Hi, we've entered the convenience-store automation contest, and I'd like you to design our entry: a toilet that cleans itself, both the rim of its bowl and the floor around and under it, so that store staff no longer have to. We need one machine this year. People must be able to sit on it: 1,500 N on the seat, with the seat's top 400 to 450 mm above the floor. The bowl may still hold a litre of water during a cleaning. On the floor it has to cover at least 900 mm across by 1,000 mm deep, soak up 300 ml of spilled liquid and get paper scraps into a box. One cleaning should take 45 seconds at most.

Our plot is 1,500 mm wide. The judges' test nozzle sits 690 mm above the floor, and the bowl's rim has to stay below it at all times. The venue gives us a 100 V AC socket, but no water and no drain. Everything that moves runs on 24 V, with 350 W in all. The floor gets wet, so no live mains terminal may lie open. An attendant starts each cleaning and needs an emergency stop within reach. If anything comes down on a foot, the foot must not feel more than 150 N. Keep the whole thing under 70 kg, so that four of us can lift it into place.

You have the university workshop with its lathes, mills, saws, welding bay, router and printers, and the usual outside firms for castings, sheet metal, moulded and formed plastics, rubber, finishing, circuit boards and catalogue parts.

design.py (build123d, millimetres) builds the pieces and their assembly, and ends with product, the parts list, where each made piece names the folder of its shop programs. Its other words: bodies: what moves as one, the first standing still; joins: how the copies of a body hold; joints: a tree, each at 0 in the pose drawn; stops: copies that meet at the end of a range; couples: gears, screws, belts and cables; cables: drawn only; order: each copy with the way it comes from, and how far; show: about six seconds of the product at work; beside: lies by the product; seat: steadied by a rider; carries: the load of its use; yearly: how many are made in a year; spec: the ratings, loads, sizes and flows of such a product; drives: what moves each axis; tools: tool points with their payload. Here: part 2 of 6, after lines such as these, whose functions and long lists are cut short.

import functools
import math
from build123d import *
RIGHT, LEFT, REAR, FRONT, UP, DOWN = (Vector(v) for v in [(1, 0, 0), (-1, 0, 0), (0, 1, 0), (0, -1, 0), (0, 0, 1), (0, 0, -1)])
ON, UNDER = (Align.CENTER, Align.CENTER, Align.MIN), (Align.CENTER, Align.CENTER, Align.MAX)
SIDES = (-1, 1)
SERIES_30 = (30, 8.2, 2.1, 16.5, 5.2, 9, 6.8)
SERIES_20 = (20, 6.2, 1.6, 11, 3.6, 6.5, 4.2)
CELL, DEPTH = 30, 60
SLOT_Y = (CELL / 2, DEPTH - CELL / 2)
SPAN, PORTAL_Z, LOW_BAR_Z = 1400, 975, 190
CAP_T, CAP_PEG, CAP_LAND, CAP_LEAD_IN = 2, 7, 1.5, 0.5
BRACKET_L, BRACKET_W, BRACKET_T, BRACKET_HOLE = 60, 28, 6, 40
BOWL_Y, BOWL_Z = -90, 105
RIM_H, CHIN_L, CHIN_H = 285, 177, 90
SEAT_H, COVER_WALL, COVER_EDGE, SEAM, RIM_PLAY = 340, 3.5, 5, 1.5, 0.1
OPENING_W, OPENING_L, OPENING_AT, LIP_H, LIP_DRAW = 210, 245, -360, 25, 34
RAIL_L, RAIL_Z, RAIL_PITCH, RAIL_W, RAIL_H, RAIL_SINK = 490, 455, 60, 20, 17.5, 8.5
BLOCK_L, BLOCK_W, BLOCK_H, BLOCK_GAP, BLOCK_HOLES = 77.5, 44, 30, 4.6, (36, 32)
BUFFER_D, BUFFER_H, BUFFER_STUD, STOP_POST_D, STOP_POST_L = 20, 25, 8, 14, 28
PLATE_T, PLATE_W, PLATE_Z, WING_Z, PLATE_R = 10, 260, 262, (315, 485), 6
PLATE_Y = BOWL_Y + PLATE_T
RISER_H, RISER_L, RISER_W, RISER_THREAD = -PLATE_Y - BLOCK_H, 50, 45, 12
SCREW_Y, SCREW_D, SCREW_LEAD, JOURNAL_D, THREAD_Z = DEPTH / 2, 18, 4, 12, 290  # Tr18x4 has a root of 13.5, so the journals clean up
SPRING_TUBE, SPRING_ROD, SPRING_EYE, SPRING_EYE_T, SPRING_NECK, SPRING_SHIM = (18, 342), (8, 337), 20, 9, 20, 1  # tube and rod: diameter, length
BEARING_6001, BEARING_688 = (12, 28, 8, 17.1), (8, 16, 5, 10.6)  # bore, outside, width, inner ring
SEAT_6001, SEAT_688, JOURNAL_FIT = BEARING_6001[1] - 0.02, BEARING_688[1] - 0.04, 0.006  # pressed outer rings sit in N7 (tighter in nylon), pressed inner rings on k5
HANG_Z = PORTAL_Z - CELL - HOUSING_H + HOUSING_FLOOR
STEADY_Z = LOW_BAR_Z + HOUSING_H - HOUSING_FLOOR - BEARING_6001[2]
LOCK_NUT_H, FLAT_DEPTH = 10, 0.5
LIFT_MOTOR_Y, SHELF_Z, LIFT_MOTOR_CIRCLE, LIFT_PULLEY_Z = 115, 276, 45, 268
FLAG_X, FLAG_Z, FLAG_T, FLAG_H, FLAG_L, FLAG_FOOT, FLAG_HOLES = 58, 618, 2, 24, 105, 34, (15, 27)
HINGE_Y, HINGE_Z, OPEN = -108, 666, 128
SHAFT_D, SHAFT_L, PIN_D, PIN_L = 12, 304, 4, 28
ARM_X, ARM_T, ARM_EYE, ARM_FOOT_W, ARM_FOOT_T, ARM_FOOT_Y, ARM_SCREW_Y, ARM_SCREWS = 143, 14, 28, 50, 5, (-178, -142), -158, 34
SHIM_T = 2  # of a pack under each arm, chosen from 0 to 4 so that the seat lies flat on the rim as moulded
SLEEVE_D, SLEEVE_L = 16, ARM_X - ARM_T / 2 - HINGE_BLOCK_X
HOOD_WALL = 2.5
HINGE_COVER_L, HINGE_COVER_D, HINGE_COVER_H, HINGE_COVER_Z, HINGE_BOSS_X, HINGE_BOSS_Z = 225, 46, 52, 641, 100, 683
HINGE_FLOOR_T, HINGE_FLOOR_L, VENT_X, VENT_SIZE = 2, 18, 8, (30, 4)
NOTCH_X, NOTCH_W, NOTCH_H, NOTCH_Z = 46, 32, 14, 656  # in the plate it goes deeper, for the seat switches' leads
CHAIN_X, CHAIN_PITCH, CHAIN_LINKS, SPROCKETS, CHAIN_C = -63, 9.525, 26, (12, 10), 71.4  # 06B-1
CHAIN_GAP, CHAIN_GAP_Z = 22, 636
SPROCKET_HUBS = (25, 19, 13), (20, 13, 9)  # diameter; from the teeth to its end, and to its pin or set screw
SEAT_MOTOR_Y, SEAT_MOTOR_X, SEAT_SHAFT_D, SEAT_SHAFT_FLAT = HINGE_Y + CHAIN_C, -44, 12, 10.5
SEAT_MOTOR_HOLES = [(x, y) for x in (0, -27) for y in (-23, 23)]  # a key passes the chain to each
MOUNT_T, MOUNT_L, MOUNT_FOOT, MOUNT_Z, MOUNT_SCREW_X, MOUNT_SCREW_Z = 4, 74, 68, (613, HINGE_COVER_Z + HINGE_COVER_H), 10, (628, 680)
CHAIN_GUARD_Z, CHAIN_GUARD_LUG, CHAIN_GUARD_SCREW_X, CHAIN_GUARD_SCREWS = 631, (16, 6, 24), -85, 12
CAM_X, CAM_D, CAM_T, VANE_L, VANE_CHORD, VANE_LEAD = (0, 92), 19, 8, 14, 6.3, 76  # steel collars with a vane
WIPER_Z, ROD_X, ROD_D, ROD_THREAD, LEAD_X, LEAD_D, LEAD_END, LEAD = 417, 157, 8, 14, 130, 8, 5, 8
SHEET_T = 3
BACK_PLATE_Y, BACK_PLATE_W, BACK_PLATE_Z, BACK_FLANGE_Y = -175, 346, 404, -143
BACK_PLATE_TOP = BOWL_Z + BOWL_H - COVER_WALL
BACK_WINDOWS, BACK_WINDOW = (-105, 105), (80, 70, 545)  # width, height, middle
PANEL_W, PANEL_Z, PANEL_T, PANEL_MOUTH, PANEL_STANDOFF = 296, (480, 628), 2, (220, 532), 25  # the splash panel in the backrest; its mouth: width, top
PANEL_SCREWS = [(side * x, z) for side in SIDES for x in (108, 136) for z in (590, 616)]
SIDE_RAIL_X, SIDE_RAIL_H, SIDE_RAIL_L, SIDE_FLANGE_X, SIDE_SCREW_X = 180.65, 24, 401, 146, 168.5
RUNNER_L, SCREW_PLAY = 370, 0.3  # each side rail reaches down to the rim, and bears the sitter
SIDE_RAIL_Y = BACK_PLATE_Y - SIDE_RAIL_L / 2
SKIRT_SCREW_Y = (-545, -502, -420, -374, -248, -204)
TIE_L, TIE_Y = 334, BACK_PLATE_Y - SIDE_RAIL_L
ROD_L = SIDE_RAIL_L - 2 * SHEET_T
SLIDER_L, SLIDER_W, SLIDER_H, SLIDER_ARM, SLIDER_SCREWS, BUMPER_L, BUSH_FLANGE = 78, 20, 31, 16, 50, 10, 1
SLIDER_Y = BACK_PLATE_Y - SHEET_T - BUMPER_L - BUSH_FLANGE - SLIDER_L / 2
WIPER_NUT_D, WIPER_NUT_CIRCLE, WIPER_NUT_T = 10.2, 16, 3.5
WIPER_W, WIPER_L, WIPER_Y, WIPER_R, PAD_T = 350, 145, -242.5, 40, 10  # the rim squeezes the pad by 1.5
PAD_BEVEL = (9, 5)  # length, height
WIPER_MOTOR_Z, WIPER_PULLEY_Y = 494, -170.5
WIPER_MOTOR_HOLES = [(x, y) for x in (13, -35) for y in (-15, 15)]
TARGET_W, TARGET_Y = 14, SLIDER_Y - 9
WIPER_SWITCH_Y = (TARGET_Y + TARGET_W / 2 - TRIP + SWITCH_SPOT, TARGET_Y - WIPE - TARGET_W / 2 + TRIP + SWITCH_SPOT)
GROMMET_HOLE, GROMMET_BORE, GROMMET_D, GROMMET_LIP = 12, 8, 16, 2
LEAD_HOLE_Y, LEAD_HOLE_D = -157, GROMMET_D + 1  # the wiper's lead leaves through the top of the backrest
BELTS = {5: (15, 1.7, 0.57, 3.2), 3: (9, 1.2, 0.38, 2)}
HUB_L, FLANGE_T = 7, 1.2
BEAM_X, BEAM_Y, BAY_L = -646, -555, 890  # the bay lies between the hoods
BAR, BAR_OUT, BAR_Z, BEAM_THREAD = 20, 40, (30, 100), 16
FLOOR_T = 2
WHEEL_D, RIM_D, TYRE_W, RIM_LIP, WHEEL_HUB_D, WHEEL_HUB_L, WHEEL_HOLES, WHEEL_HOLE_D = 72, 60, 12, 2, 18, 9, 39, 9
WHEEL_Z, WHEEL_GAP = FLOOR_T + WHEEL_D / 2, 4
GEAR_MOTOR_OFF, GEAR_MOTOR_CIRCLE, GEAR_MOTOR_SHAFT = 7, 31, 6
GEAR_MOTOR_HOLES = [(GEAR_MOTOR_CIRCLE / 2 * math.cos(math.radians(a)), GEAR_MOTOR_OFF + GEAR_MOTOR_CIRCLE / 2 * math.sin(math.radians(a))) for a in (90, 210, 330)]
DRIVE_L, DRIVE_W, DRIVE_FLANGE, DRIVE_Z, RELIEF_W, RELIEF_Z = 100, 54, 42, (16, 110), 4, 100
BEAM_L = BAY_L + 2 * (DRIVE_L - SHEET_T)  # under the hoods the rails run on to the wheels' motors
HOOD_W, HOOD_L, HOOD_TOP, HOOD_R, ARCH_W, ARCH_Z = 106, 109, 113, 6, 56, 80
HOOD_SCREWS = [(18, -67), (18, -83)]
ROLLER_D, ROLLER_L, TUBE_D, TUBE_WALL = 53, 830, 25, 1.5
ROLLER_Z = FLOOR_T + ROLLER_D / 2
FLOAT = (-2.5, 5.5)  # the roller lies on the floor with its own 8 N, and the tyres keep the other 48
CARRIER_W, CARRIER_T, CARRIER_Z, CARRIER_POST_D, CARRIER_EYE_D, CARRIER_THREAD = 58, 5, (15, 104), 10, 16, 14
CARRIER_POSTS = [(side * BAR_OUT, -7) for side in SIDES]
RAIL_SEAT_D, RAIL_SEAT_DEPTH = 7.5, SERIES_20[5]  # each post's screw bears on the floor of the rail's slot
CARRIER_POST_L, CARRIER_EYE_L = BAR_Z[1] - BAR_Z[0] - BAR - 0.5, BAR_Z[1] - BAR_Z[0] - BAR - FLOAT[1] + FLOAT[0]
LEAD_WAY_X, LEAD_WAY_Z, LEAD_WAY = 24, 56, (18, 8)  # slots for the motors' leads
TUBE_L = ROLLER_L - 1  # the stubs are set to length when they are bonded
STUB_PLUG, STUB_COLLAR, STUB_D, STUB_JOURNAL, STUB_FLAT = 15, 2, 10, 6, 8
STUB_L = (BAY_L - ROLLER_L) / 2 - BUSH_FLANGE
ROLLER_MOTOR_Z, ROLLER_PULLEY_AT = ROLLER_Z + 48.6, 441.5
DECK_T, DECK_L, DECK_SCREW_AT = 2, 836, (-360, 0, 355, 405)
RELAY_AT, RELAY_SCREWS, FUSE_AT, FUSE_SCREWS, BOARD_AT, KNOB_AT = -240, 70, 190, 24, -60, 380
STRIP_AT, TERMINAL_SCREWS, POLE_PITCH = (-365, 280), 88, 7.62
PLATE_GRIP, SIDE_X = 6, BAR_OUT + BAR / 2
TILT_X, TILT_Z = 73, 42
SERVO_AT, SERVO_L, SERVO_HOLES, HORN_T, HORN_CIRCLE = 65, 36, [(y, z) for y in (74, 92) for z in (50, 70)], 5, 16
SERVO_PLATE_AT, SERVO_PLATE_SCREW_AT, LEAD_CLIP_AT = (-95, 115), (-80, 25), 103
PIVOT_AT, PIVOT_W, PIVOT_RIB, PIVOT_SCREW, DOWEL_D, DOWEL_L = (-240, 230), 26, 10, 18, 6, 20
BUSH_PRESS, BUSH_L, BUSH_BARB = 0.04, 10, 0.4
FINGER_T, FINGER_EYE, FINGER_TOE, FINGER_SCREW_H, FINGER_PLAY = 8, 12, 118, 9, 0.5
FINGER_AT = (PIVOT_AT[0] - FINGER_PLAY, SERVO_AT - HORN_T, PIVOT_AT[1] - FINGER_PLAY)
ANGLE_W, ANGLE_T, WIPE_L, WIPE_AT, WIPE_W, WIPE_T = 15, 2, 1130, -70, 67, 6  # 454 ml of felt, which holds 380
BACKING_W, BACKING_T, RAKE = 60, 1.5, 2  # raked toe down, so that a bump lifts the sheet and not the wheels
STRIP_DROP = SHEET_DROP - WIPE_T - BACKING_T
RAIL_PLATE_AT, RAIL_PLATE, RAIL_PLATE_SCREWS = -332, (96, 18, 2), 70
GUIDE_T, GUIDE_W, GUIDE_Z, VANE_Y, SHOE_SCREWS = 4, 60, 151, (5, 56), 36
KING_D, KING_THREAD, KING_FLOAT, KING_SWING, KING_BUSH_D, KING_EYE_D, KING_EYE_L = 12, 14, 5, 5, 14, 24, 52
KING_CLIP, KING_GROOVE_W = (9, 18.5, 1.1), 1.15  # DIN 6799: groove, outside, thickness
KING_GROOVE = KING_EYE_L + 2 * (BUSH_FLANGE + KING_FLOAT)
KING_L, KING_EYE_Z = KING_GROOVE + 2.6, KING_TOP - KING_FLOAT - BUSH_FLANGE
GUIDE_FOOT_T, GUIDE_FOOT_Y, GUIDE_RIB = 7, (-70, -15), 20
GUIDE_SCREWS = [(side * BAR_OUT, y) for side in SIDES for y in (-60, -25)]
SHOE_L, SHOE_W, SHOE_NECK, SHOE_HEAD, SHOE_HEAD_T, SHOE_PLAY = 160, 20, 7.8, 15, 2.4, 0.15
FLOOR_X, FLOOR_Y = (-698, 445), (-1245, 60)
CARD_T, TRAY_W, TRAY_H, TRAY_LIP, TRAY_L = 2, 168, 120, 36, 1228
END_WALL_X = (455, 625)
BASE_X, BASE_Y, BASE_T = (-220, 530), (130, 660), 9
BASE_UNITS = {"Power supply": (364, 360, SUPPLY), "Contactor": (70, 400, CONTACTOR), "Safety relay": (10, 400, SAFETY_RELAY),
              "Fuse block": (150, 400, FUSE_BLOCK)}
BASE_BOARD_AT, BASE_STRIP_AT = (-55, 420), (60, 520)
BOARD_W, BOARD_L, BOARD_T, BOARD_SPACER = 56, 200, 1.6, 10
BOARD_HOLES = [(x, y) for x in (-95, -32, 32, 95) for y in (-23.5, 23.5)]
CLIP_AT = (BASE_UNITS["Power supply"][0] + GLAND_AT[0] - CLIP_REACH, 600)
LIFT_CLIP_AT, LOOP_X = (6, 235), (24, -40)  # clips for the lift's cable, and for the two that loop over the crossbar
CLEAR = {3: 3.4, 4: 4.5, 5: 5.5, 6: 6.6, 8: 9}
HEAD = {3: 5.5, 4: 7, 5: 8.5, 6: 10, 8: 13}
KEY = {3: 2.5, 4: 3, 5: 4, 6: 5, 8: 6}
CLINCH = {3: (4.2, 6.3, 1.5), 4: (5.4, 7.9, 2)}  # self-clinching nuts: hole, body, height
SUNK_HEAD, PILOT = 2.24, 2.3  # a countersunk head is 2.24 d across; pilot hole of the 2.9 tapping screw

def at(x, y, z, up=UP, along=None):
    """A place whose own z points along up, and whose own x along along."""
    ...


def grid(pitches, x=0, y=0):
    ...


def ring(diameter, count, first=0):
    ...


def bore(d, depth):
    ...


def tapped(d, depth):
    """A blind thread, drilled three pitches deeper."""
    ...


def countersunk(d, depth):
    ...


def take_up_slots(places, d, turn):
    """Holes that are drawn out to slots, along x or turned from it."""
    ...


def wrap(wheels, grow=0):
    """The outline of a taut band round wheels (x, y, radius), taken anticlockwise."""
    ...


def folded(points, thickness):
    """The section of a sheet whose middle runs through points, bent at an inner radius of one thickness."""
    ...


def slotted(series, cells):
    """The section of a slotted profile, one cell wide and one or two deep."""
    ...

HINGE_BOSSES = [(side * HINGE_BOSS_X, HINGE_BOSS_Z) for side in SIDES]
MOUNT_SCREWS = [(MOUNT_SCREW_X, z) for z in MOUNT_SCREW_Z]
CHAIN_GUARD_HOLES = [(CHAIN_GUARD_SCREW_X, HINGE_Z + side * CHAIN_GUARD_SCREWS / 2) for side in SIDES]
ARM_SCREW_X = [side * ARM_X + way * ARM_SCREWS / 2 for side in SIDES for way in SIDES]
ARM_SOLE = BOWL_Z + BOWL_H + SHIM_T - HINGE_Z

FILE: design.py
def arm_foot():
    with BuildSketch() as foot:
        with Locations((ARM_FOOT_Y[0] - HINGE_Y, ARM_SOLE)):
            Rectangle(ARM_FOOT_Y[1] - ARM_FOOT_Y[0], ARM_FOOT_T, align=(Align.MIN, Align.MIN))
    return foot.sketch


def arm_outline():
    """The hinge arm from the side: it arches from its eye down to its foot."""
    toe, heel, eye = ARM_FOOT_Y[0] - HINGE_Y, ARM_FOOT_Y[1] - HINGE_Y, ARM_EYE / 2
    under = Vector(eye, 0).rotate(Axis.Z, math.degrees(math.atan2(ARM_SOLE, heel) + math.acos(eye / math.hypot(heel, ARM_SOLE))))
    with BuildSketch() as outline:
        with BuildLine():
            Polyline(under, (heel, ARM_SOLE), (toe, ARM_SOLE), (toe, ARM_SOLE + ARM_FOOT_T))
            TangentArc((0, eye), (toe, ARM_SOLE + ARM_FOOT_T), tangent=(-1, 0))
            ThreePointArc((0, eye), (eye, 0), under)
        make_face()
    return outline.sketch


def make_hinge_arm():
    with BuildPart() as arm:
        extrude(arm_outline(), amount=ARM_T / 2, both=True)
        extrude(arm_foot(), amount=ARM_FOOT_W / 2, both=True)
        with Locations((0, 0, ARM_T / 2)):
            bore(SHAFT_D + 0.03, ARM_T)
        with Locations(at(0, ARM_EYE / 2, 0, REAR)):
            bore(PIN_D, ARM_EYE + 4)
        with Locations(*[at(ARM_SCREW_Y - HINGE_Y, ARM_SOLE + ARM_FOOT_T, side * ARM_SCREWS / 2, REAR) for side in SIDES]):
            bore(CLEAR[4], ARM_FOOT_T)
    return arm.part


def make_arm_shim():
    """Its slots are open, so that it is changed with the screws only loosened."""
    toe, heel = (y - ARM_SCREW_Y for y in ARM_FOOT_Y)
    with BuildPart() as shim:
        with BuildSketch():
            with Locations((0, (toe + heel) / 2)):
                RectangleRounded(ARM_FOOT_W, heel - toe, 1)
            with Locations(*[(side * ARM_SCREWS / 2, heel) for side in SIDES]):
                SlotCenterToCenter(2 * heel, CLEAR[4], rotation=90, mode=Mode.SUBTRACT)
        extrude(amount=SHIM_T)
    return shim.part


PIN_X = (-ARM_X, CHAIN_X + SPROCKET_HUBS[0][2], ARM_X)


def make_hinge_shaft():
    with BuildPart() as shaft:
        Cylinder((SHAFT_D + JOURNAL_FIT) / 2, SHAFT_L)
        chamfer(shaft.edges().filter_by(GeomType.CIRCLE), 0.8)
        with Locations(*[at(0, SHAFT_D, z, REAR) for z in PIN_X]):
            bore(PIN_D, 2 * SHAFT_D)
    return shaft.part


def make_hinge_sleeve():
    with BuildPart() as sleeve:
        Cylinder(SLEEVE_D / 2, SLEEVE_L, align=UNDER)
        chamfer(sleeve.edges().filter_by(GeomType.CIRCLE), 0.3)
        bore(SHAFT_D + 0.1, SLEEVE_L)
    return sleeve.part


def make_cam():
    with BuildPart() as cam:
        Cylinder(CAM_D / 2, VANE_L + CAM_T, align=UNDER)
        bore(SHAFT_D + 0.05, VANE_L + CAM_T)
        with Locations((VANE_CHORD, 0)):
            Box(CAM_D, CAM_D, VANE_L, align=(Align.MAX, Align.CENTER, Align.MAX), mode=Mode.SUBTRACT)
        with Locations(at(0, -CAM_D / 2, -VANE_L - CAM_T / 2, FRONT)):
            bore(3, CAM_D / 2)
    return cam.part


def make_hinge_cover():
    with BuildPart() as cover:
        Box(HINGE_COVER_L, HINGE_COVER_D, HINGE_COVER_H, align=(Align.CENTER, Align.MAX, Align.MIN))
        fillet(cover.edges().filter_by(Axis.X).group_by(Axis.Z)[-1].sort_by(Axis.Y)[0], 4)
        Box(HINGE_COVER_L, HINGE_COVER_D - HOOD_WALL, HINGE_COVER_H - HOOD_WALL, align=(Align.CENTER, Align.MAX, Align.MIN), mode=Mode.SUBTRACT)
        with Locations((0, -HINGE_COVER_D, 0)):  # a floor keeps fingers and splashes from the chain
            Box(HINGE_COVER_L, HINGE_FLOOR_L, HINGE_FLOOR_T, align=(Align.CENTER, Align.MIN, Align.MIN))
        with Locations((NOTCH_X, 0, HINGE_COVER_H - HOOD_WALL)):  # the notch is walled all round
            Box(NOTCH_W + 2 * HOOD_WALL, HINGE_COVER_D - HOOD_WALL, NOTCH_H, align=(Align.CENTER, Align.MAX, Align.MAX))
        with Locations((NOTCH_X, 0, HINGE_COVER_H)):
            Box(NOTCH_W, HINGE_COVER_D, NOTCH_H, align=(Align.CENTER, Align.MAX, Align.MAX), mode=Mode.SUBTRACT)
        with BuildSketch(Plane.XZ.offset(HINGE_COVER_D)):
            with Locations((VENT_X, HINGE_FLOOR_T + 1 + VENT_SIZE[1] / 2)):
                SlotOverall(*VENT_SIZE)
        extrude(amount=-HOOD_WALL, mode=Mode.SUBTRACT)
        for x, z in HINGE_BOSSES:
            with Locations((x, 0, z - HINGE_COVER_Z - 5)):
                Box(10, HINGE_COVER_D - 1, HINGE_COVER_Z + HINGE_COVER_H - z + 4 - HOOD_WALL / 2, align=(Align.CENTER, Align.MAX, Align.MIN))
            with Locations(at(x, 0, z - HINGE_COVER_Z, REAR)):
                bore(PILOT, 12)
    return cover.part


def make_motor_mount():
    t, (low, high) = MOUNT_T, MOUNT_Z
    with BuildPart() as mount:
        extrude(Plane.XY.offset(low - HINGE_Z) * folded([(MOUNT_FOOT - t, t / 2), (-t / 2, t / 2), (-t / 2, MOUNT_L)], t), amount=high - low, dir=UP)
        for holes, d in (([(0, 0)], SEAT_SHAFT_D + 6), (SEAT_MOTOR_HOLES, CLEAR[5])):
            extrude(at(0, SEAT_MOTOR_Y - PLATE_Y, 0, RIGHT, UP) * take_up_slots(holes, d, 90), amount=-t, mode=Mode.SUBTRACT)
        with Locations(*[at(x - SEAT_MOTOR_X, t, z - HINGE_Z, REAR) for x, z in MOUNT_SCREWS]):
            bore(CLEAR[5], t)
    return mount.part


def make_chain_guard():
    """It shuts the chain in behind the carriage plate; the motor mount is its right wall, and its roof meets the hinge cover."""
    wall, high, corner = HOOD_WALL, MOUNT_Z[1] - CHAIN_GUARD_Z, (Align.MIN, Align.MIN, Align.MIN)
    left = CHAIN_X - CHAIN_GAP / 2 - wall
    wide = SEAT_MOTOR_X - MOUNT_T - 0.3 - left
    with BuildPart() as guard:
        with Locations((left, 0, CHAIN_GUARD_Z)):
            Box(wide, MOUNT_L, high, align=corner)
        fillet(guard.edges().filter_by(Axis.X).group_by(Axis.Y)[-1], wall)
        with Locations((left + wall, 0, CHAIN_GUARD_Z + wall)):
            Box(wide, MOUNT_L - wall, high - 2 * wall, align=corner, mode=Mode.SUBTRACT)
        with Locations((left, 0.3 - PLATE_T, MOUNT_Z[1] - wall)):
            Box(wide, PLATE_T, wall, align=corner)
        with Locations((left, 0, HINGE_Z)):
            Box(*CHAIN_GUARD_LUG, align=(Align.MAX, Align.MIN, Align.CENTER))
        with Locations(*[at(x, CHAIN_GUARD_LUG[1], z, REAR) for x, z in CHAIN_GUARD_HOLES]):
            bore(CLEAR[4], CHAIN_GUARD_LUG[1])
    return guard.part


# ---------------------------------------------------------------- rim wiper

def back_plate_windows():
    with BuildSketch() as windows:
        with Locations(*[(x, BACK_WINDOW[2]) for x in BACK_WINDOWS]):
            RectangleRounded(*BACK_WINDOW[:2], 10)
        with Locations((0, WIPER_MOTOR_Z)):
            add(take_up_slots([(0, 0)], 14, 90))
            add(take_up_slots(WIPER_MOTOR_HOLES, CLEAR[4], 90))
    return windows.sketch


def make_back_plate():
    t = SHEET_T
    with BuildPart() as plate:
        extrude(Plane.YZ * folded([(t / 2, BACK_PLATE_Z), (t / 2, BACK_PLATE_TOP - t / 2), (BACK_FLANGE_Y - BACK_PLATE_Y, BACK_PLATE_TOP - t / 2)], t), amount=BACK_PLATE_W / 2, both=True)
        extrude(Plane.XZ * back_plate_windows(), amount=-t, mode=Mode.SUBTRACT)
        with Locations(*[at(side * x, 0, WIPER_Z, FRONT) for side in SIDES for x in (ROD_X, SIDE_SCREW_X)]):
            bore(CLEAR[4], t)
        with Locations(*[at(side * LEAD_X, 0, WIPER_Z, FRONT) for side in SIDES]):
            bore(LEAD_END + 2, t)
        with Locations(*[(x, ARM_SCREW_Y - BACK_PLATE_Y, BACK_PLATE_TOP) for x in ARM_SCREW_X]):
            bore(CLINCH[4][0], t)
        with Locations((0, LEAD_HOLE_Y - BACK_PLATE_Y, BACK_PLATE_TOP)):
            bore(GROMMET_HOLE, t)
        with Locations(*[at(x, t, z, REAR) for x, z in PANEL_SCREWS]):
            bore(3, t)
    return plate.part


def make_back_panel():
    (low, high), (mouth, top) = PANEL_Z, PANEL_MOUTH
    with BuildPart() as panel:
        with BuildSketch() as outline:
            with Locations((0, low)):
                Rectangle(PANEL_W, high - low, align=(Align.CENTER, Align.MIN))
                Rectangle(mouth, 2 * (top - low), mode=Mode.SUBTRACT)
            fillet(outline.vertices(), 3)
            with Locations(*PANEL_SCREWS):
                Circle(CLEAR[3] / 2, mode=Mode.SUBTRACT)
        extrude(amount=-PANEL_T)
    return panel.part


SIDE_RAIL_TAPS = [y - SIDE_RAIL_Y for y in (*SKIRT_SCREW_Y, *WIPER_SWITCH_Y)]


def make_right_rail():
    t, end, inner = SHEET_T, SIDE_RAIL_L / 2, SIDE_FLANGE_X - SIDE_RAIL_X
    with BuildPart() as rail:
        extrude(folded([(inner, t / 2 - end), (-t / 2, t / 2 - end), (-t / 2, end - t / 2), (inner, end - t / 2)], t), amount=2 * SIDE_RAIL_H, both=True)
        with BuildSketch(Plane.YZ) as side_view:
            Rectangle(SIDE_RAIL_L + 2, SIDE_RAIL_H)
            Rectangle(RUNNER_L, WIPER_Z - BOWL_Z - RIM_H - RIM_PLAY, align=(Align.CENTER, Align.MAX))
            fillet(side_view.vertices().group_by(Axis.Y)[0], 5)
        extrude(amount=2 * inner, both=True, mode=Mode.INTERSECT)
        with Locations(*[at(0, y, 0, RIGHT) for y in SIDE_RAIL_TAPS]):
            bore(3, t)
        with Locations(*[at(ROD_X - SIDE_RAIL_X, side * end, 0, REAR * side) for side in SIDES]):
            bore(CLEAR[4], t)
        with Locations(at(SIDE_SCREW_X - SIDE_RAIL_X, end, 0, REAR)):
            bore(CLINCH[4][0], t)
    return rail.part


def make_left_rail():
    with BuildPart() as rail:
        add(mirror(make_right_rail(), about=Plane.YZ, mode=Mode.PRIVATE))
    return rail.part


def make_wiper_target():
    with BuildPart() as target:
        with BuildSketch():
            RectangleRounded(TARGET_W, TARGET_W, 1)
        extrude(amount=FLAG_T)
    return target.part


def make_front_tie():
    with BuildPart() as tie:
        with BuildSketch():
            RectangleRounded(TIE_L, SIDE_RAIL_H - 4, 3)
            with Locations((0, -SIDE_RAIL_H / 2)):  # room for the seat's lip
                SlotOverall(OPENING_W / 2, SIDE_RAIL_H, mode=Mode.SUBTRACT)
        extrude(amount=-SHEET_T)
        with GridLocations(2 * ROD_X, 1, 2, 1):
            bore(CLEAR[4], SHEET_T)
        with GridLocations(2 * LEAD_X, 1, 2, 1):
            bore(LEAD_END + 2, SHEET_T)
    return tie.part


def make_guide_rod():
    with BuildPart() as rod:
        Cylinder(ROD_D / 2, ROD_L)
        chamfer(rod.edges().filter_by(GeomType.CIRCLE), 0.5)
        with Locations(at(0, 0, ROD_L / 2), at(0, 0, -ROD_L / 2, DOWN)):
            tapped(4, ROD_THREAD)
    return rod.part


def make_slider():
    reach = LEAD_X - ROD_X
    with BuildPart() as slider:
        with BuildSketch() as plan:
            Rectangle(SLIDER_W, SLIDER_L)
            Rectangle(13 - reach, SLIDER_ARM, align=(Align.MAX, Align.CENTER))
            fillet(plan.vertices(), 2)
        extrude(amount=SLIDER_H / 2, both=True)
        with Locations(at(0, SLIDER_L / 2, 0, REAR)):
            bore(ROD_D + 2, SLIDER_L)
        with Locations(at(0, 0, 0, REAR)):  # the bushes' barbs snap in behind its ends
            Cylinder(ROD_D / 2 + 2, SLIDER_L - 2 * (BUSH_L - BUSH_FLANGE), mode=Mode.SUBTRACT)
        with Locations(at(reach, SLIDER_ARM / 2, 0, REAR)):
            bore(WIPER_NUT_D + 0.4, SLIDER_ARM)
            with GridLocations(1, WIPER_NUT_CIRCLE, 1, 2):
                bore(PILOT, SLIDER_ARM)
        with Locations(*[at(0, side * SLIDER_SCREWS / 2, -SLIDER_H / 2, DOWN) for side in SIDES]):
            bore(PILOT, SLIDER_H / 2)
    return slider.part


WIPER_SCREWS = grid((2 * ROD_X, SLIDER_SCREWS), 0, SLIDER_Y - WIPER_Y)


def wiper_outline(hole):
    with BuildSketch() as outline:
        Rectangle(WIPER_W, WIPER_L)
        fillet(outline.vertices().group_by(Axis.Y)[0], WIPER_R)
        fillet(outline.vertices().group_by(Axis.Y)[-1], 3)
        with Locations(*WIPER_SCREWS):
            Circle(hole / 2, mode=Mode.SUBTRACT)
    return outline.sketch


def make_wiper_plate():
    with BuildPart() as plate:
        extrude(wiper_outline(CLEAR[3]), amount=SHEET_T)
    return plate.part


def make_wiper_pad():
    with BuildPart() as pad:
        extrude(wiper_outline(10), amount=PAD_T)
        long, high = PAD_BEVEL
        with BuildSketch(Plane.YZ):  # the rim curves up under the rear edge
            Polygon((WIPER_L / 2 - 1.2 * long, -0.2 * high), (WIPER_L / 2 + 0.2 * long, -0.2 * high), (WIPER_L / 2 + 0.2 * long, 1.2 * high), align=None)
        extrude(amount=WIPER_W, both=True, mode=Mode.SUBTRACT)
    return pad.part


# ---------------------------------------------------------------- floor cleaner

CARRIER_POST_AT = [BEAM_L / 2 + side * (BAY_L / 2 - CARRIER_POSTS[0][1]) for side in SIDES]


def make_beam_rail():
    with BuildPart() as rail:
        extrude(slotted(SERIES_20, 1), amount=BEAM_L, dir=UP)
        with Locations(at(0, 0, BEAM_L), at(0, 0, 0, DOWN)):
            bore(5, BEAM_THREAD)
        with Locations(*[at(0, BAR / 2, z, REAR) for z in CARRIER_POST_AT]):
            bore(CLEAR[4], BAR)
        with Locations(*[at(0, -BAR / 2, z, FRONT) for z in CARRIER_POST_AT]):
            bore(RAIL_SEAT_D, RAIL_SEAT_DEPTH)
    return rail.part


BEAM_CORNERS = [(side * BAR_OUT, z) for side in SIDES for z in BAR_Z]
MOTOR_PILOT = 12.2  # for the boss of a wheel's motor
MOTOR_BOSS_HOLE, MOTOR_SCREW_HOLE = 13, 4  # the roller's motor can be shifted 0.5 each way, to set its belt


def drive_end_wall():
    """The drive bracket's wall, with a relief on each side of the bend."""
    with BuildSketch() as wall:
        with Locations((0, DRIVE_Z[0])):
            RectangleRounded(2 * SIDE_X, DRIVE_Z[1] - DRIVE_Z[0], 3, align=(Align.CENTER, Align.MIN))
        with Locations(*[(side * (DRIVE_W + RELIEF_W) / 2, DRIVE_Z[1]) for side in SIDES]):
            SlotOverall(2 * (DRIVE_Z[1] - RELIEF_Z) + RELIEF_W, RELIEF_W, rotation=90, mode=Mode.SUBTRACT)
        with Locations((0, RELIEF_Z)):
            Rectangle(DRIVE_W, DRIVE_W, align=(Align.CENTER, Align.MIN), mode=Mode.SUBTRACT)
    return wall.sketch


def make_drive_bracket():
    """It closes the four rails' ends and bears a wheel's motor, which lies on its side under the roller's; the flange is for the hood."""
    t, high = SHEET_T, DRIVE_Z[1]
    with BuildPart() as bracket:
        extrude(Plane.YZ * folded([(t / 2 - DRIVE_L, RELIEF_Z), (t / 2 - DRIVE_L, high - t / 2), (DRIVE_FLANGE - DRIVE_L, high - t / 2)], t), amount=DRIVE_W / 2, both=True)
        extrude(Plane.XZ.offset(DRIVE_L - t) * drive_end_wall(), amount=t)
        with Locations(*[at(x, -DRIVE_L, z, FRONT) for x, z in BEAM_CORNERS]):
            bore(CLEAR[5], t)
        with Locations(at(0, -DRIVE_L, WHEEL_Z, FRONT, UP)):
            bore(MOTOR_PILOT, t)
            with Locations(*GEAR_MOTOR_HOLES):
                bore(CLEAR[3], t)
        with Locations(*[(x, y, high) for x, y in HOOD_SCREWS]):
            bore(CLINCH[4][0], t)
    return bracket.part


def make_roller_carrier():
    """It bears one end of the roller, and rises and falls on two posts between the rails."""
    middle = (sum(BAR_Z) - sum(FLOAT)) / 2
    with BuildPart() as carrier:
        with BuildSketch(Plane.XZ):
            with Locations((0, sum(CARRIER_Z) / 2)):
                RectangleRounded(CARRIER_W, CARRIER_Z[1] - CARRIER_Z[0], 8)
            with Locations((0, middle)):
                Rectangle(2 * BAR_OUT, CARRIER_EYE_L)
            with Locations(*[(side * LEAD_WAY_X, LEAD_WAY_Z) for side in SIDES]):
                SlotOverall(*LEAD_WAY, rotation=90, mode=Mode.SUBTRACT)
        extrude(amount=CARRIER_T)
        with Locations(*[(x, y, middle) for x, y in CARRIER_POSTS]):
            Cylinder(CARRIER_EYE_D / 2, CARRIER_EYE_L)
            Cylinder(CARRIER_POST_D / 2 + 0.25, CARRIER_EYE_L, mode=Mode.SUBTRACT)
        with Locations(at(0, 0, ROLLER_Z, REAR)):
            bore(SEAT_688, CARRIER_T)
            Cone(SEAT_688 / 2, SEAT_688 / 2 + 0.4, 0.4, align=UNDER, mode=Mode.SUBTRACT)
        with Locations(at(0, -CARRIER_T, ROLLER_MOTOR_Z, FRONT)):
            bore(MOTOR_BOSS_HOLE, CARRIER_T)
            with Locations(*GEAR_MOTOR_HOLES):
                bore(MOTOR_SCREW_HOLE, CARRIER_T)
    return carrier.part


def make_carrier_post():
    with BuildPart() as post:
        Cylinder(CARRIER_POST_D / 2, CARRIER_POST_L, align=UNDER)
        chamfer(post.edges().sort_by(Axis.Z)[0], 0.8)
        tapped(4, CARRIER_THREAD)
    return post.part


def hood_shell(screws):
    with BuildPart() as hood:
        for inset, top, mode in ((0, HOOD_TOP, Mode.ADD), (HOOD_WALL, DRIVE_Z[1], Mode.SUBTRACT)):
            with BuildSketch(Plane.XY.offset(DRIVE_Z[0])) as plan:
                Rectangle(HOOD_W - 2 * inset, HOOD_L - inset, align=(Align.CENTER, Align.MAX))
                fillet(plan.vertices().group_by(Axis.Y)[0], HOOD_R - inset)
            extrude(amount=top - DRIVE_Z[0], mode=mode)
            if not inset:
                fillet(hood.edges().group_by(Axis.Z)[-1].filter_by(lambda edge: edge.center().Y < -1), HOOD_WALL)
        with BuildSketch(Plane.XZ.offset(HOOD_L)):
            RectangleRounded(ARCH_W, 2 * ARCH_Z, 20)
        extrude(amount=-HOOD_WALL, mode=Mode.SUBTRACT)
        with Locations(*[(x, y, HOOD_TOP) for x, y in screws]):
            bore(CLEAR[4], HOOD_TOP - DRIVE_Z[1])
    return hood.part


def make_hood():
    return hood_shell(HOOD_SCREWS)


def make_rear_hood():
    """The guide arm's four screws hold it"""
    return hood_shell([(x, BEAM_Y + BAY_L / 2 - y) for x, y in GUIDE_SCREWS])


WHEEL_L = WHEEL_HUB_L + RIM_LIP + TYRE_W
WHEEL_PROFILE = [(WHEEL_HUB_D / 2, 0), (WHEEL_HUB_D / 2, WHEEL_HUB_L), (RIM_D / 2 + RIM_LIP, WHEEL_HUB_L), (RIM_D / 2 + RIM_LIP, WHEEL_HUB_L + RIM_LIP),
                 (RIM_D / 2, WHEEL_HUB_L + RIM_LIP), (RIM_D / 2, WHEEL_L - 0.8), (RIM_D / 2 - 0.8, WHEEL_L)]
WHEEL_GRUB = 5


def make_wheel():
    with BuildPart() as wheel:
        with BuildSketch(Plane.XZ):
            Polygon((0, 0), *WHEEL_PROFILE, (0, WHEEL_L), align=None)
        revolve(axis=Axis.Z)
        with Locations((0, 0, WHEEL_L)):
            bore(GEAR_MOTOR_SHAFT + 0.02, WHEEL_L)
            with Locations(*ring(WHEEL_HOLES, 6)):
                bore(WHEEL_HOLE_D, TYRE_W + RIM_LIP)
        with Locations(at(0, WHEEL_HUB_D / 2, WHEEL_GRUB, REAR)):
            bore(4, WHEEL_HUB_D / 2)
    return wheel.part


def make_tyre():
    with BuildPart() as tyre:
        with BuildSketch():
            Circle(WHEEL_D / 2)
            Circle(RIM_D / 2 + 0.05, mode=Mode.SUBTRACT)
        extrude(amount=TYRE_W)
    return tyre.part


def make_roller_tube():
    with BuildPart() as tube:
        Cylinder(TUBE_D / 2, TUBE_L)
        Cylinder(TUBE_D / 2 - TUBE_WALL, TUBE_L, mode=Mode.SUBTRACT)
    return tube.part


def make_roller_sleeve():
    """Soft, absorbent PVA sponge. It is slit along its length, so that it pulls off in place to be rinsed; the slit is left off"""
    with BuildPart() as sleeve:
        Cylinder(ROLLER_D / 2, ROLLER_L)
        Cylinder(TUBE_D / 2 + 0.1, ROLLER_L, mode=Mode.SUBTRACT)
    return sleeve.part


PLUG_R, JOURNAL_R = TUBE_D / 2 - TUBE_WALL - 0.05, (BEARING_688[0] + JOURNAL_FIT) / 2  # the plug is bonded into the tube
STUB_PROFILE = [(PLUG_R - 0.8, -STUB_PLUG), (PLUG_R, 0.8 - STUB_PLUG), (PLUG_R, 0), (TUBE_D / 2, 0), (TUBE_D / 2, STUB_COLLAR), (STUB_D / 2, STUB_COLLAR), (STUB_D / 2, STUB_L),
                (JOURNAL_R, STUB_L), (JOURNAL_R, STUB_L + STUB_JOURNAL - 0.5), (JOURNAL_R - 0.5, STUB_L + STUB_JOURNAL)]

STUB_GRUB = ROLLER_PULLEY_AT - HUB_L / 2 - ROLLER_L / 2


def make_roller_stub():
    with BuildPart() as stub:
        with BuildSketch(Plane.XZ):
            Polygon((0, -STUB_PLUG), *STUB_PROFILE, (0, STUB_L + STUB_JOURNAL), align=None)
        revolve(axis=Axis.Z)
        with Locations((0, STUB_D / 2, STUB_GRUB)):
            Box(STUB_D, 2 * FLAT_DEPTH, STUB_FLAT, mode=Mode.SUBTRACT)
    return stub.part


DECK_SCREWS = [(side * BAR_OUT, y) for side in SIDES for y in DECK_SCREW_AT]
UNIT_SCREWS = [(0, middle + side * pitch / 2) for middle, pitch in ((RELAY_AT, RELAY_SCREWS), (FUSE_AT, FUSE_SCREWS)) for side in SIDES]
DECK_STRIP_SCREWS = [(0, y + side * TERMINAL_SCREWS / 2) for y in STRIP_AT for side in SIDES]
DECK_BOARD_SCREWS = [(y, BOARD_AT + x) for x, y in BOARD_HOLES]
DECK_LEAD_HOLES = [(-18, -175), (-18, 70), (-18, 95), (-18, 120)]


def deck_outline():
    with BuildSketch() as outline:
        RectangleRounded(2 * SIDE_X, DECK_L, 3)
        with Locations(*DECK_SCREWS, *UNIT_SCREWS):
            Circle(CLEAR[4] / 2, mode=Mode.SUBTRACT)
        with Locations(*DECK_LEAD_HOLES):
            Circle(GROMMET_HOLE / 2, mode=Mode.SUBTRACT)
        with Locations((0, KNOB_AT)):
            Circle(16.2 / 2, mode=Mode.SUBTRACT)  # IEC 60947-5-1 panel hole
    return outline.sketch


def make_deck():
    with BuildPart() as deck:
        extrude(deck_outline(), amount=-DECK_T)
        with Locations(*DECK_STRIP_SCREWS, *DECK_BOARD_SCREWS):
            bore(CLINCH[3][0], DECK_T)
    return deck.part


def make_servo_plate():
    (front, rear), low = SERVO_PLATE_AT, BAR_Z[0] - BAR / 2
    with BuildPart() as plate:
        with BuildSketch():
            with Locations((front, low)):
                RectangleRounded(rear - front, BAR_Z[1] - BAR_Z[0] + BAR, 5, align=(Align.MIN, Align.MIN))
            with Locations(*[(y, z) for y in SERVO_PLATE_SCREW_AT for z in BAR_Z]):
                Circle(CLEAR[4] / 2, mode=Mode.SUBTRACT)
            with Locations(*SERVO_HOLES):
                Circle(CLEAR[3] / 2, mode=Mode.SUBTRACT)
            with Locations((0, sum(BAR_Z) / 2)):
                with GridLocations(22, 1, 3, 1):
                    SlotOverall(40, 12, rotation=90, mode=Mode.SUBTRACT)
        extrude(amount=PLATE_GRIP)
        with Locations(at(LEAD_CLIP_AT, BAR_Z[1] + BAR / 2, PLATE_GRIP / 2, REAR)):
            bore(PILOT, 12)
    return plate.part


def make_pivot():
    low, high, out = BAR_Z[0] - BAR / 2, BAR_Z[1] + BAR / 2, TILT_X - SIDE_X
    with BuildPart() as pivot:
        with Locations((0, 0, low)):
            Box(PLATE_GRIP, PIVOT_W, high - low, align=(Align.MIN, Align.MIN, Align.MIN))
        extrude(Plane.XZ * wrap([(3, low + 3, 3), (out, TILT_Z, 9), (3, high - 3, 3)]), amount=-PIVOT_RIB)
        with Locations(at(out, 0, TILT_Z, FRONT)):
            bore(DOWEL_D, PIVOT_RIB)
        with Locations(*[at(PLATE_GRIP, PIVOT_SCREW, z, RIGHT) for z in BAR_Z]):
            bore(CLEAR[4], PLATE_GRIP)
    return pivot.part


def make_finger():
    sheet = -STRIP_DROP
    with BuildPart() as finger:
        with BuildSketch():
            Circle(FINGER_EYE)
            Polygon((ANGLE_T, 0), (ANGLE_T, sheet + ANGLE_T), (ANGLE_W + 1, sheet + ANGLE_T), (ANGLE_W + 1, sheet), (FINGER_TOE - TILT_X, sheet), (FINGER_TOE - TILT_X, sheet + 4),
                    (ANGLE_W + 3, sheet + 13), (FINGER_EYE - 1, 0), align=None)
            Circle(DOWEL_D / 2 + 0.15, mode=Mode.SUBTRACT)
            with GridLocations(HORN_CIRCLE, 1, 2, 1):
                Circle(CLEAR[3] / 2, mode=Mode.SUBTRACT)
        extrude(amount=FINGER_T)
        with Locations(at(ANGLE_T, sheet + FINGER_SCREW_H, FINGER_T / 2, LEFT)):
            bore(PILOT, 10)
    return finger.part


STRIP_SCREW_AT = [y - FINGER_T / 2 - WIPE_AT for y in FINGER_AT]


def make_sheet_strip():
    with BuildPart() as strip:
        with BuildSketch(Plane.XZ):
            Rectangle(ANGLE_W, ANGLE_T, align=(Align.MIN, Align.MIN))
            Rectangle(ANGLE_T, ANGLE_W, align=(Align.MIN, Align.MIN))
        extrude(amount=WIPE_L / 2, both=True)
        with Locations(*[at(0, y, FINGER_SCREW_H, LEFT) for y in STRIP_SCREW_AT]):
            bore(CLEAR[3], ANGLE_T)
    return strip.part


def make_sheet_backing():
    with BuildPart() as backing:
        with BuildSketch():
            RectangleRounded(BACKING_W, WIPE_L, 2, align=(Align.MIN, Align.CENTER))
        extrude(amount=-BACKING_T)
    return backing.part


def make_wiping_sheet():
    with BuildPart() as sheet:
        with BuildSketch():
            RectangleRounded(WIPE_W, WIPE_L, 2, align=(Align.MIN, Align.CENTER))
        extrude(amount=WIPE_T)
    return sheet.part


def make_guide_arm():
    """A foot on the rear hood, a rib, and a long eye for the king pin, which keeps the cleaner upright on its two wheels."""
    (toe, heel), pin = GUIDE_FOOT_Y, SLOT_Y[0]
    with BuildPart() as arm:
        with BuildSketch(Plane.XY.offset(HOOD_TOP)) as foot:
            half = [(SIDE_X, toe), (SIDE_X, heel), (GUIDE_RIB / 2, pin)]
            Polygon(*half, *[(-x, y) for x, y in half[::-1]], align=None)
            fillet([v for v in foot.vertices() if v.Y < 0], 5)
        extrude(amount=GUIDE_FOOT_T)
        with BuildSketch(Plane.YZ):
            Polygon((toe, HOOD_TOP), (pin, HOOD_TOP), (pin, KING_EYE_Z), (0, KING_EYE_Z), (toe, HOOD_TOP + GUIDE_FOOT_T), align=None)
        extrude(amount=GUIDE_RIB / 2, both=True)
        with Locations((0, pin, KING_EYE_Z)):
            Cylinder(KING_EYE_D / 2, KING_EYE_L, align=UNDER)
            bore(KING_BUSH_D, KING_EYE_L)
        chamfer([edge for edge in arm.edges().filter_by(GeomType.CIRCLE) if abs(edge.radius - KING_BUSH_D / 2) < 0.01], 0.5)
        with Locations(*[(x, y, HOOD_TOP + GUIDE_FOOT_T) for x, y in GUIDE_SCREWS]):
            bore(CLEAR[4], GUIDE_FOOT_T)
    return arm.part

def make_king_pin():
    with BuildPart() as pin:
        Cylinder(KING_D / 2, KING_L, align=UNDER)
        chamfer(pin.edges().sort_by(Axis.Z)[0], 0.5)
        with BuildSketch(Plane.XY.offset(-KING_GROOVE)):
            Circle(KING_D)
            Circle(KING_CLIP[0] / 2, mode=Mode.SUBTRACT)
        extrude(amount=-KING_GROOVE_W, mode=Mode.SUBTRACT)
        tapped(5, KING_THREAD)
    return pin.part


def sweep_vane_outline():
    front, rear = (y - SLOT_Y[0] for y in VANE_Y)
    with BuildSketch() as outline:
        with Locations((0, front)):
            RectangleRounded(GUIDE_W, rear - front, 2, align=(Align.CENTER, Align.MIN))
    return outline.sketch


def make_sweep_vane():
    """It hangs the king pin under the shoe, and reaches back under the sweep switches."""
    with BuildPart() as vane:
        extrude(sweep_vane_outline(), amount=-GUIDE_T)
        countersunk(5, GUIDE_T)
        with GridLocations(SHOE_SCREWS, 1, 2, 1):
            bore(CLEAR[4], GUIDE_T)
    return vane.part


SHOE_BODY = LOW_BAR_Z - CELL - GUIDE_Z - SHOE_PLAY
SHOE_CHIN = SHOE_BODY + SERIES_30[2] + 2 * SHOE_PLAY
SHOE_H = SHOE_CHIN + SHOE_HEAD_T


def make_guide_shoe():
    half = [(SHOE_W / 2, 0), (SHOE_W / 2, SHOE_BODY), (SHOE_NECK / 2, SHOE_BODY), (SHOE_NECK / 2, SHOE_CHIN), (SHOE_HEAD / 2, SHOE_CHIN), (SHOE_HEAD / 2, SHOE_H)]
    with BuildPart() as shoe:
        with BuildSketch(Plane.YZ.offset(-GUIDE_W / 2)):  # a tee for the 8 mm slot of the 30 series
            Polygon(*half, *[(-y, z) for y, z in half[::-1]], align=None)
        extrude(amount=SHOE_L, dir=RIGHT)
        with Locations(*[(side * SHOE_SCREWS / 2, 0, SHOE_H) for side in SIDES]):
            bore(4, SHOE_H)
    return shoe.part


def make_driver_board():
    with BuildPart() as board:
        with BuildSketch():
            RectangleRounded(BOARD_L, BOARD_W, 2)
            with Locations(*BOARD_HOLES):
                Circle(3.2 / 2, mode=Mode.SUBTRACT)
        extrude(amount=BOARD_T)
    return board.part


# ---------------------------------------------------------------- floor sheet, trash box and electrics base

def make_floor_sheet():
    with BuildPart() as sheet:
        Box(FLOOR_X[1] - FLOOR_X[0], FLOOR_Y[1] - FLOOR_Y[0], FLOOR_T, align=ON)
    return sheet.part


def make_trash_tray():
    t = CARD_T
    with BuildPart() as tray:
        extrude(Plane.XZ * folded([(0, t / 2), (TRAY_W - t / 2, t / 2), (TRAY_W - t / 2, TRAY_H - t / 2), (TRAY_W - TRAY_LIP, TRAY_H - t / 2)], t), amount=TRAY_L / 2, both=True)
    return tray.part


def make_trash_front():
    with BuildPart() as wall:
        Box(TRAY_W, TRAY_H, CARD_T, align=(Align.MIN, Align.MIN, Align.MIN))
    return wall.part


def make_trash_back():
    with BuildPart() as wall:
        Box(END_WALL_X[1] - END_WALL_X[0], LOW_BAR_Z, CARD_T, align=(Align.MIN, Align.MIN, Align.MIN))
    return wall.part


EAR = 7  # from a unit's case to the screw in its ear
BASE_UNIT_SCREWS = [(x, y + side * (size[1] / 2 + EAR)) for x, y, size in BASE_UNITS.values() for side in SIDES]
BASE_BOARD_SCREWS = [(BASE_BOARD_AT[0] + y, BASE_BOARD_AT[1] + x) for x, y in BOARD_HOLES]
BASE_STRIP_SCREWS = [(BASE_STRIP_AT[0] + side * TERMINAL_SCREWS / 2, BASE_STRIP_AT[1]) for side in SIDES]


def base_outline():
    with BuildSketch() as outline:
        with Locations((sum(BASE_X) / 2, sum(BASE_Y) / 2)):
            RectangleRounded(BASE_X[1] - BASE_X[0], BASE_Y[1] - BASE_Y[0], 5)
    return outline.sketch


def make_electrics_base():
    with BuildPart() as base:
        extrude(base_outline(), amount=-BASE_T)
        with Locations(*BASE_UNIT_SCREWS, *BASE_BOARD_SCREWS, *BASE_STRIP_SCREWS, CLIP_AT, LIFT_CLIP_AT):
            bore(2, BASE_T)
    return base.part


# ---------------------------------------------------------------- bought parts

def socket(across, top, depth):
    extrude(Face(Wire.make_polygon([(x, y, top) for x, y in ring(across / math.cos(math.pi / 6), 6)])), amount=depth, dir=DOWN, mode=Mode.SUBTRACT)


@functools.cache
def cap_screw(d, length):
    with BuildPart() as screw:
        Cylinder(HEAD[d] / 2, d, align=ON)
        Cylinder(d / 2, length, align=UNDER)
        socket(KEY[d], d, d / 2)
    return screw.part


@functools.cache
def sunk_screw(d, length):
    with BuildPart() as screw:
        Cone(d / 2, SUNK_HEAD * d / 2, (SUNK_HEAD - 1) * d / 2, align=UNDER)
        Cylinder(d / 2, length, align=UNDER)
        socket(KEY[d] * 0.8, 0, d / 3)
    return screw.part


@functools.cache
def tapping_screw(length):
    with BuildPart() as screw:
        Cylinder(5.5 / 2, 2.4, align=ON)
        chamfer(screw.edges().sort_by(Axis.Z)[-1], 0.9)
        Cylinder(2.9 / 2, length - 2.3, align=UNDER)
        with Locations((0, 0, 2.3 - length)):
            Cone(0.3, 2.9 / 2, 2.3, align=UNDER)
        with Locations(Location((0, 0, 2.4)), Location((0, 0, 2.4), (0, 0, 90))):
            Box(2.8, 0.7, 1.4, align=UNDER, mode=Mode.SUBTRACT)
    return screw.part


@functools.cache
def set_screw(d, length):
    with BuildPart() as screw:
        Cylinder(d / 2, length, align=UNDER)
        chamfer(screw.edges().sort_by(Axis.Z)[0], 0.12 * d)
        socket(d / 2, 0, 0.39 * length)
    return screw.part


@functools.cache
def tube(outside, inside, length):
    with BuildPart() as part:
        Cylinder(outside / 2, length, align=ON)
        Cylinder(inside / 2, length, align=ON, mode=Mode.SUBTRACT)
    return part.part


def clinch_nut(d):
    shank, body, high = CLINCH[d]
    with BuildPart() as nut:
        Cylinder(body / 2, high, align=ON)
        Cylinder(shank / 2, 0.9, align=UNDER)
        Cylinder(d / 2, 4 * high, mode=Mode.SUBTRACT)
    return nut.part


def shoulder_screw(d, length, thread, thread_length, head, head_height):
    """ISO 7379; the shoulder stands on z = 0."""
    with BuildPart() as screw:
        Cylinder(thread / 2, thread_length, align=UNDER)
        Cylinder(d / 2, length, align=ON)
        with Locations((0, 0, length)):
            Cylinder(head / 2, head_height, align=ON)
        socket(d / 2, length + head_height, 2.5)
    return screw.part


def standoff(d, across, length, stud):
    """Its stud points to -z; the other end is tapped 2.4 d deep."""
    with BuildPart() as part:
        with BuildSketch():
            RegularPolygon(across / 2, 6, major_radius=False)
        extrude(amount=length)
        Cylinder(d / 2, stud, align=UNDER)
        with Locations((0, 0, length)):
            bore(d, 2.4 * d)
    return part.part


def spring_end(d, length, rod=None):
    """The tube or the rod of a gas spring, from its eye toward +x; a screw clamps the ball in the eye, which is left off"""
    with BuildPart() as end:
        Cylinder(SPRING_EYE / 2, SPRING_EYE_T)
        Box(SPRING_NECK, 0.6 * SPRING_EYE, SPRING_EYE_T, align=(Align.MIN, Align.CENTER, Align.CENTER))
        Cylinder(6.1 / 2, SPRING_EYE_T, mode=Mode.SUBTRACT)
        with Locations(at(SPRING_NECK + length, 0, 0, RIGHT)):
            Cylinder(d / 2, length, align=UNDER)
            if rod:
                bore(rod + 0.1, length - 6)
    return end.part


def taper(wide, narrow, length):
    """A bung or a stick-on pad; its wide end lies on z = 0."""
    with BuildPart() as part:
        Cone(narrow / 2, wide / 2, length, align=UNDER)
    return part.part


def e_clip():
    groove, outside, thick = KING_CLIP
    with BuildPart() as clip:
        with BuildSketch():
            Circle(outside / 2)
            Circle(groove / 2, mode=Mode.SUBTRACT)
            Rectangle(outside, 0.85 * groove, align=(Align.MIN, Align.CENTER), mode=Mode.SUBTRACT)
        extrude(amount=thick)
    return clip.part


def rail_plate():
    with BuildPart() as plate:
        with BuildSketch():
            RectangleRounded(*RAIL_PLATE[:2], 2)
            with GridLocations(RAIL_PLATE_SCREWS, 1, 2, 1):
                Circle(CLEAR[4] / 2, mode=Mode.SUBTRACT)
        extrude(amount=RAIL_PLATE[2])
    return plate.part


def grooved_pin():
    """The three grooves in its lower half are drawn as the swelling that they raise"""
    with BuildPart() as pin:
        Cylinder(DOWEL_D / 2, DOWEL_L, align=ON)
        chamfer(pin.edges().filter_by(GeomType.CIRCLE), 0.6)
        with Locations((0, 0, 1)):
            Cylinder(DOWEL_D / 2 + BUSH_PRESS, DOWEL_L / 2 - 1, align=ON)
    return pin.part


HAMMER_NUTS = {SERIES_30: (16, 7.8, 4.2, 1.8, 1.6), SERIES_20: (10, 5.8, 3.1, 1, 1.3)}  # across, along, thick, bevel, neck


@functools.cache
def hammer_nut(series, d):
    """A sprung ball in its back keeps it where it is put, in an upright slot too; the ball is left off"""
    across, along, thick, bevel, neck = HAMMER_NUTS[series]
    with BuildPart() as nut:
        Box(along, across, thick, align=UNDER)
        chamfer(nut.edges().filter_by(Axis.X).group_by(Axis.Z)[0], bevel)
        Box(along, along, neck, align=ON)
        Cylinder(d / 2, 4 * thick, mode=Mode.SUBTRACT)
    return nut.part


def corner_bracket():
    size, t = BRACKET_L, BRACKET_T
    with BuildPart() as bracket:
        with BuildSketch():
            with BuildLine():
                Polyline((t, size), (0, size), (0, 0), (size, 0), (size, t))
                RadiusArc((size, t), (t, size), size + 10)
            make_face()
        extrude(amount=BRACKET_W / 2, both=True)
        with Locations((t, t, 0)):
            Box(size, size, BRACKET_W - t, align=(Align.MIN, Align.MIN, Align.CENTER), mode=Mode.SUBTRACT)
        with Locations(at(BRACKET_HOLE, t, 0, REAR), at(t, BRACKET_HOLE, 0, RIGHT)):
            bore(CLEAR[6], t)
    return bracket.part


def end_cap():
    """The round peg locates it; the other is flattened to two lands, which keep it from turning and leave the cores' pitch free."""
    peg = SERIES_30[6] + BUSH_PRESS
    with BuildPart() as cap:
        with BuildSketch():
            RectangleRounded(CELL, DEPTH, 1.5)
        extrude(amount=CAP_T)
        with GridLocations(1, CELL, 1, 2):
            Cylinder(peg / 2, CAP_PEG, align=UNDER)
        chamfer(cap.edges().group_by(Axis.Z)[0], CAP_LEAD_IN)
        with Locations(*[(0, (CELL + side * (peg + CAP_LAND)) / 2) for side in SIDES]):
            Box(CELL, peg, CAP_PEG, align=UNDER, mode=Mode.SUBTRACT)
    return cap.part


def buffer():
    with BuildPart() as part:
        Cylinder(BUFFER_D / 2, BUFFER_H, align=ON)
        chamfer(part.edges().sort_by(Axis.Z)[-1], 1)
        Cylinder(3, BUFFER_STUD, align=UNDER)
    return part.part


def rail_section(play):
    wide, waist, high = RAIL_W / 2 + play, 7.3 + play, RAIL_H
    half = [(wide, 0), (wide, 0.45 * high), (waist, 0.58 * high), (waist, 0.68 * high), (wide, 0.8 * high), (wide, high + play)]
    with BuildSketch() as section:
        Polygon(*half, *[(-x, y) for x, y in half[::-1]], align=None)
    return Plane.YZ * section.sketch


RAIL_HOLES = [(k - 3.5) * RAIL_PITCH for k in range(8)]


def lift_rail():
    with BuildPart() as rail:
        extrude(rail_section(0), amount=RAIL_L / 2, both=True)
        with Locations(*[(x, 0, RAIL_H) for x in RAIL_HOLES]):
            bore(6, RAIL_H)
            bore(9.5, RAIL_SINK)
    return rail.part


def rail_block():
    with BuildPart() as block:
        with Locations((0, 0, BLOCK_GAP)):
            Box(RISER_L, BLOCK_W, BLOCK_H - BLOCK_GAP, align=ON)
            Box(BLOCK_L, BLOCK_W - 1.5, BLOCK_H - BLOCK_GAP - 1.3, align=ON)  # end caps and seals
        extrude(rail_section(0.05), amount=BLOCK_L, both=True, mode=Mode.SUBTRACT)
        with Locations(*[(x, y, BLOCK_H) for x, y in grid(BLOCK_HOLES)]):
            bore(5, 6)
    return block.part


SCREW_TOP = HANG_Z + 2 * BEARING_6001[2] + LOCK_NUT_H + 2


def lift_screw():
    with BuildPart() as screw:
        for d, low, high in ((JOURNAL_D, STEADY_Z - 2, SCREW_TOP), (SCREW_D, THREAD_Z, HANG_Z)):
            with Locations((0, 0, low)):
                Cylinder(d / 2, high - low, align=ON)
        chamfer([screw.edges().filter_by(GeomType.CIRCLE).sort_by(Axis.Z)[k] for k in (0, -1)], 0.8)
        chamfer(screw.edges().filter_by(GeomType.CIRCLE).group_by(SortBy.RADIUS)[-1], 1)
        with Locations((0, JOURNAL_D / 2, LIFT_PULLEY_Z - HUB_L / 2)):
            Box(JOURNAL_D, 2 * FLAT_DEPTH, 2 * HUB_L, mode=Mode.SUBTRACT)
    return screw.part


def flange_nut(screw, body, length, flange, thick, holes, hole):
    with BuildPart() as nut:
        Cylinder(flange / 2, thick, align=ON)
        Cylinder(body / 2, length - thick, align=UNDER)
        with Locations((0, 0, thick)):
            bore(screw + 0.06, length)
            with Locations(*holes):
                bore(hole, thick)
    return nut.part


def lock_nut():
    with BuildPart() as nut:
        Cylinder(8, 2, align=ON)
        with Locations((0, 0, 2)):
            Box(17, 17, LOCK_NUT_H - 2, align=ON)
        chamfer(nut.edges().filter_by(Axis.Z).group_by(Axis.Z)[-1], 2)
        Cylinder(JOURNAL_D / 2, LOCK_NUT_H, align=ON, mode=Mode.SUBTRACT)
    return nut.part


def inner_ring(bearing):
    return tube(bearing[3], bearing[0], bearing[2])


def outer_ring(bearing):
    return tube(bearing[1], bearing[3] + 0.1, bearing[2])


def flanged(outside, inside, length, flange):
    """A bush or bearing ring; its flange lies on z = 0, the rest goes down into the hole."""
    with BuildPart() as part:
        Cylinder(flange / 2, BUSH_FLANGE, align=ON)
        Cylinder(outside / 2, length - BUSH_FLANGE, align=UNDER)
        Cylinder(inside / 2, 2 * length, mode=Mode.SUBTRACT)
    return part.part


def snap_bush():
    with BuildPart() as bush:
        add(flanged(ROD_D + 2 + BUSH_PRESS, ROD_D + 0.06, BUSH_L, 15))
        with Locations((0, 0, BUSH_FLANGE - BUSH_L)):
            Cone(ROD_D / 2 + 0.8, ROD_D / 2 + 1 + BUSH_BARB, 2, align=UNDER)
        bore(ROD_D + 0.06, 2 * BUSH_L)
    return bush.part


def pitch_radius(pulley):
    return pulley[0] * pulley[1] / (2 * math.pi)


def tip_radius(pulley):
    return pitch_radius(pulley) - BELTS[pulley[0]][2]


def belt_middle(pulley):
    return HUB_L + FLANGE_T + (BELTS[pulley[0]][0] + 1) / 2
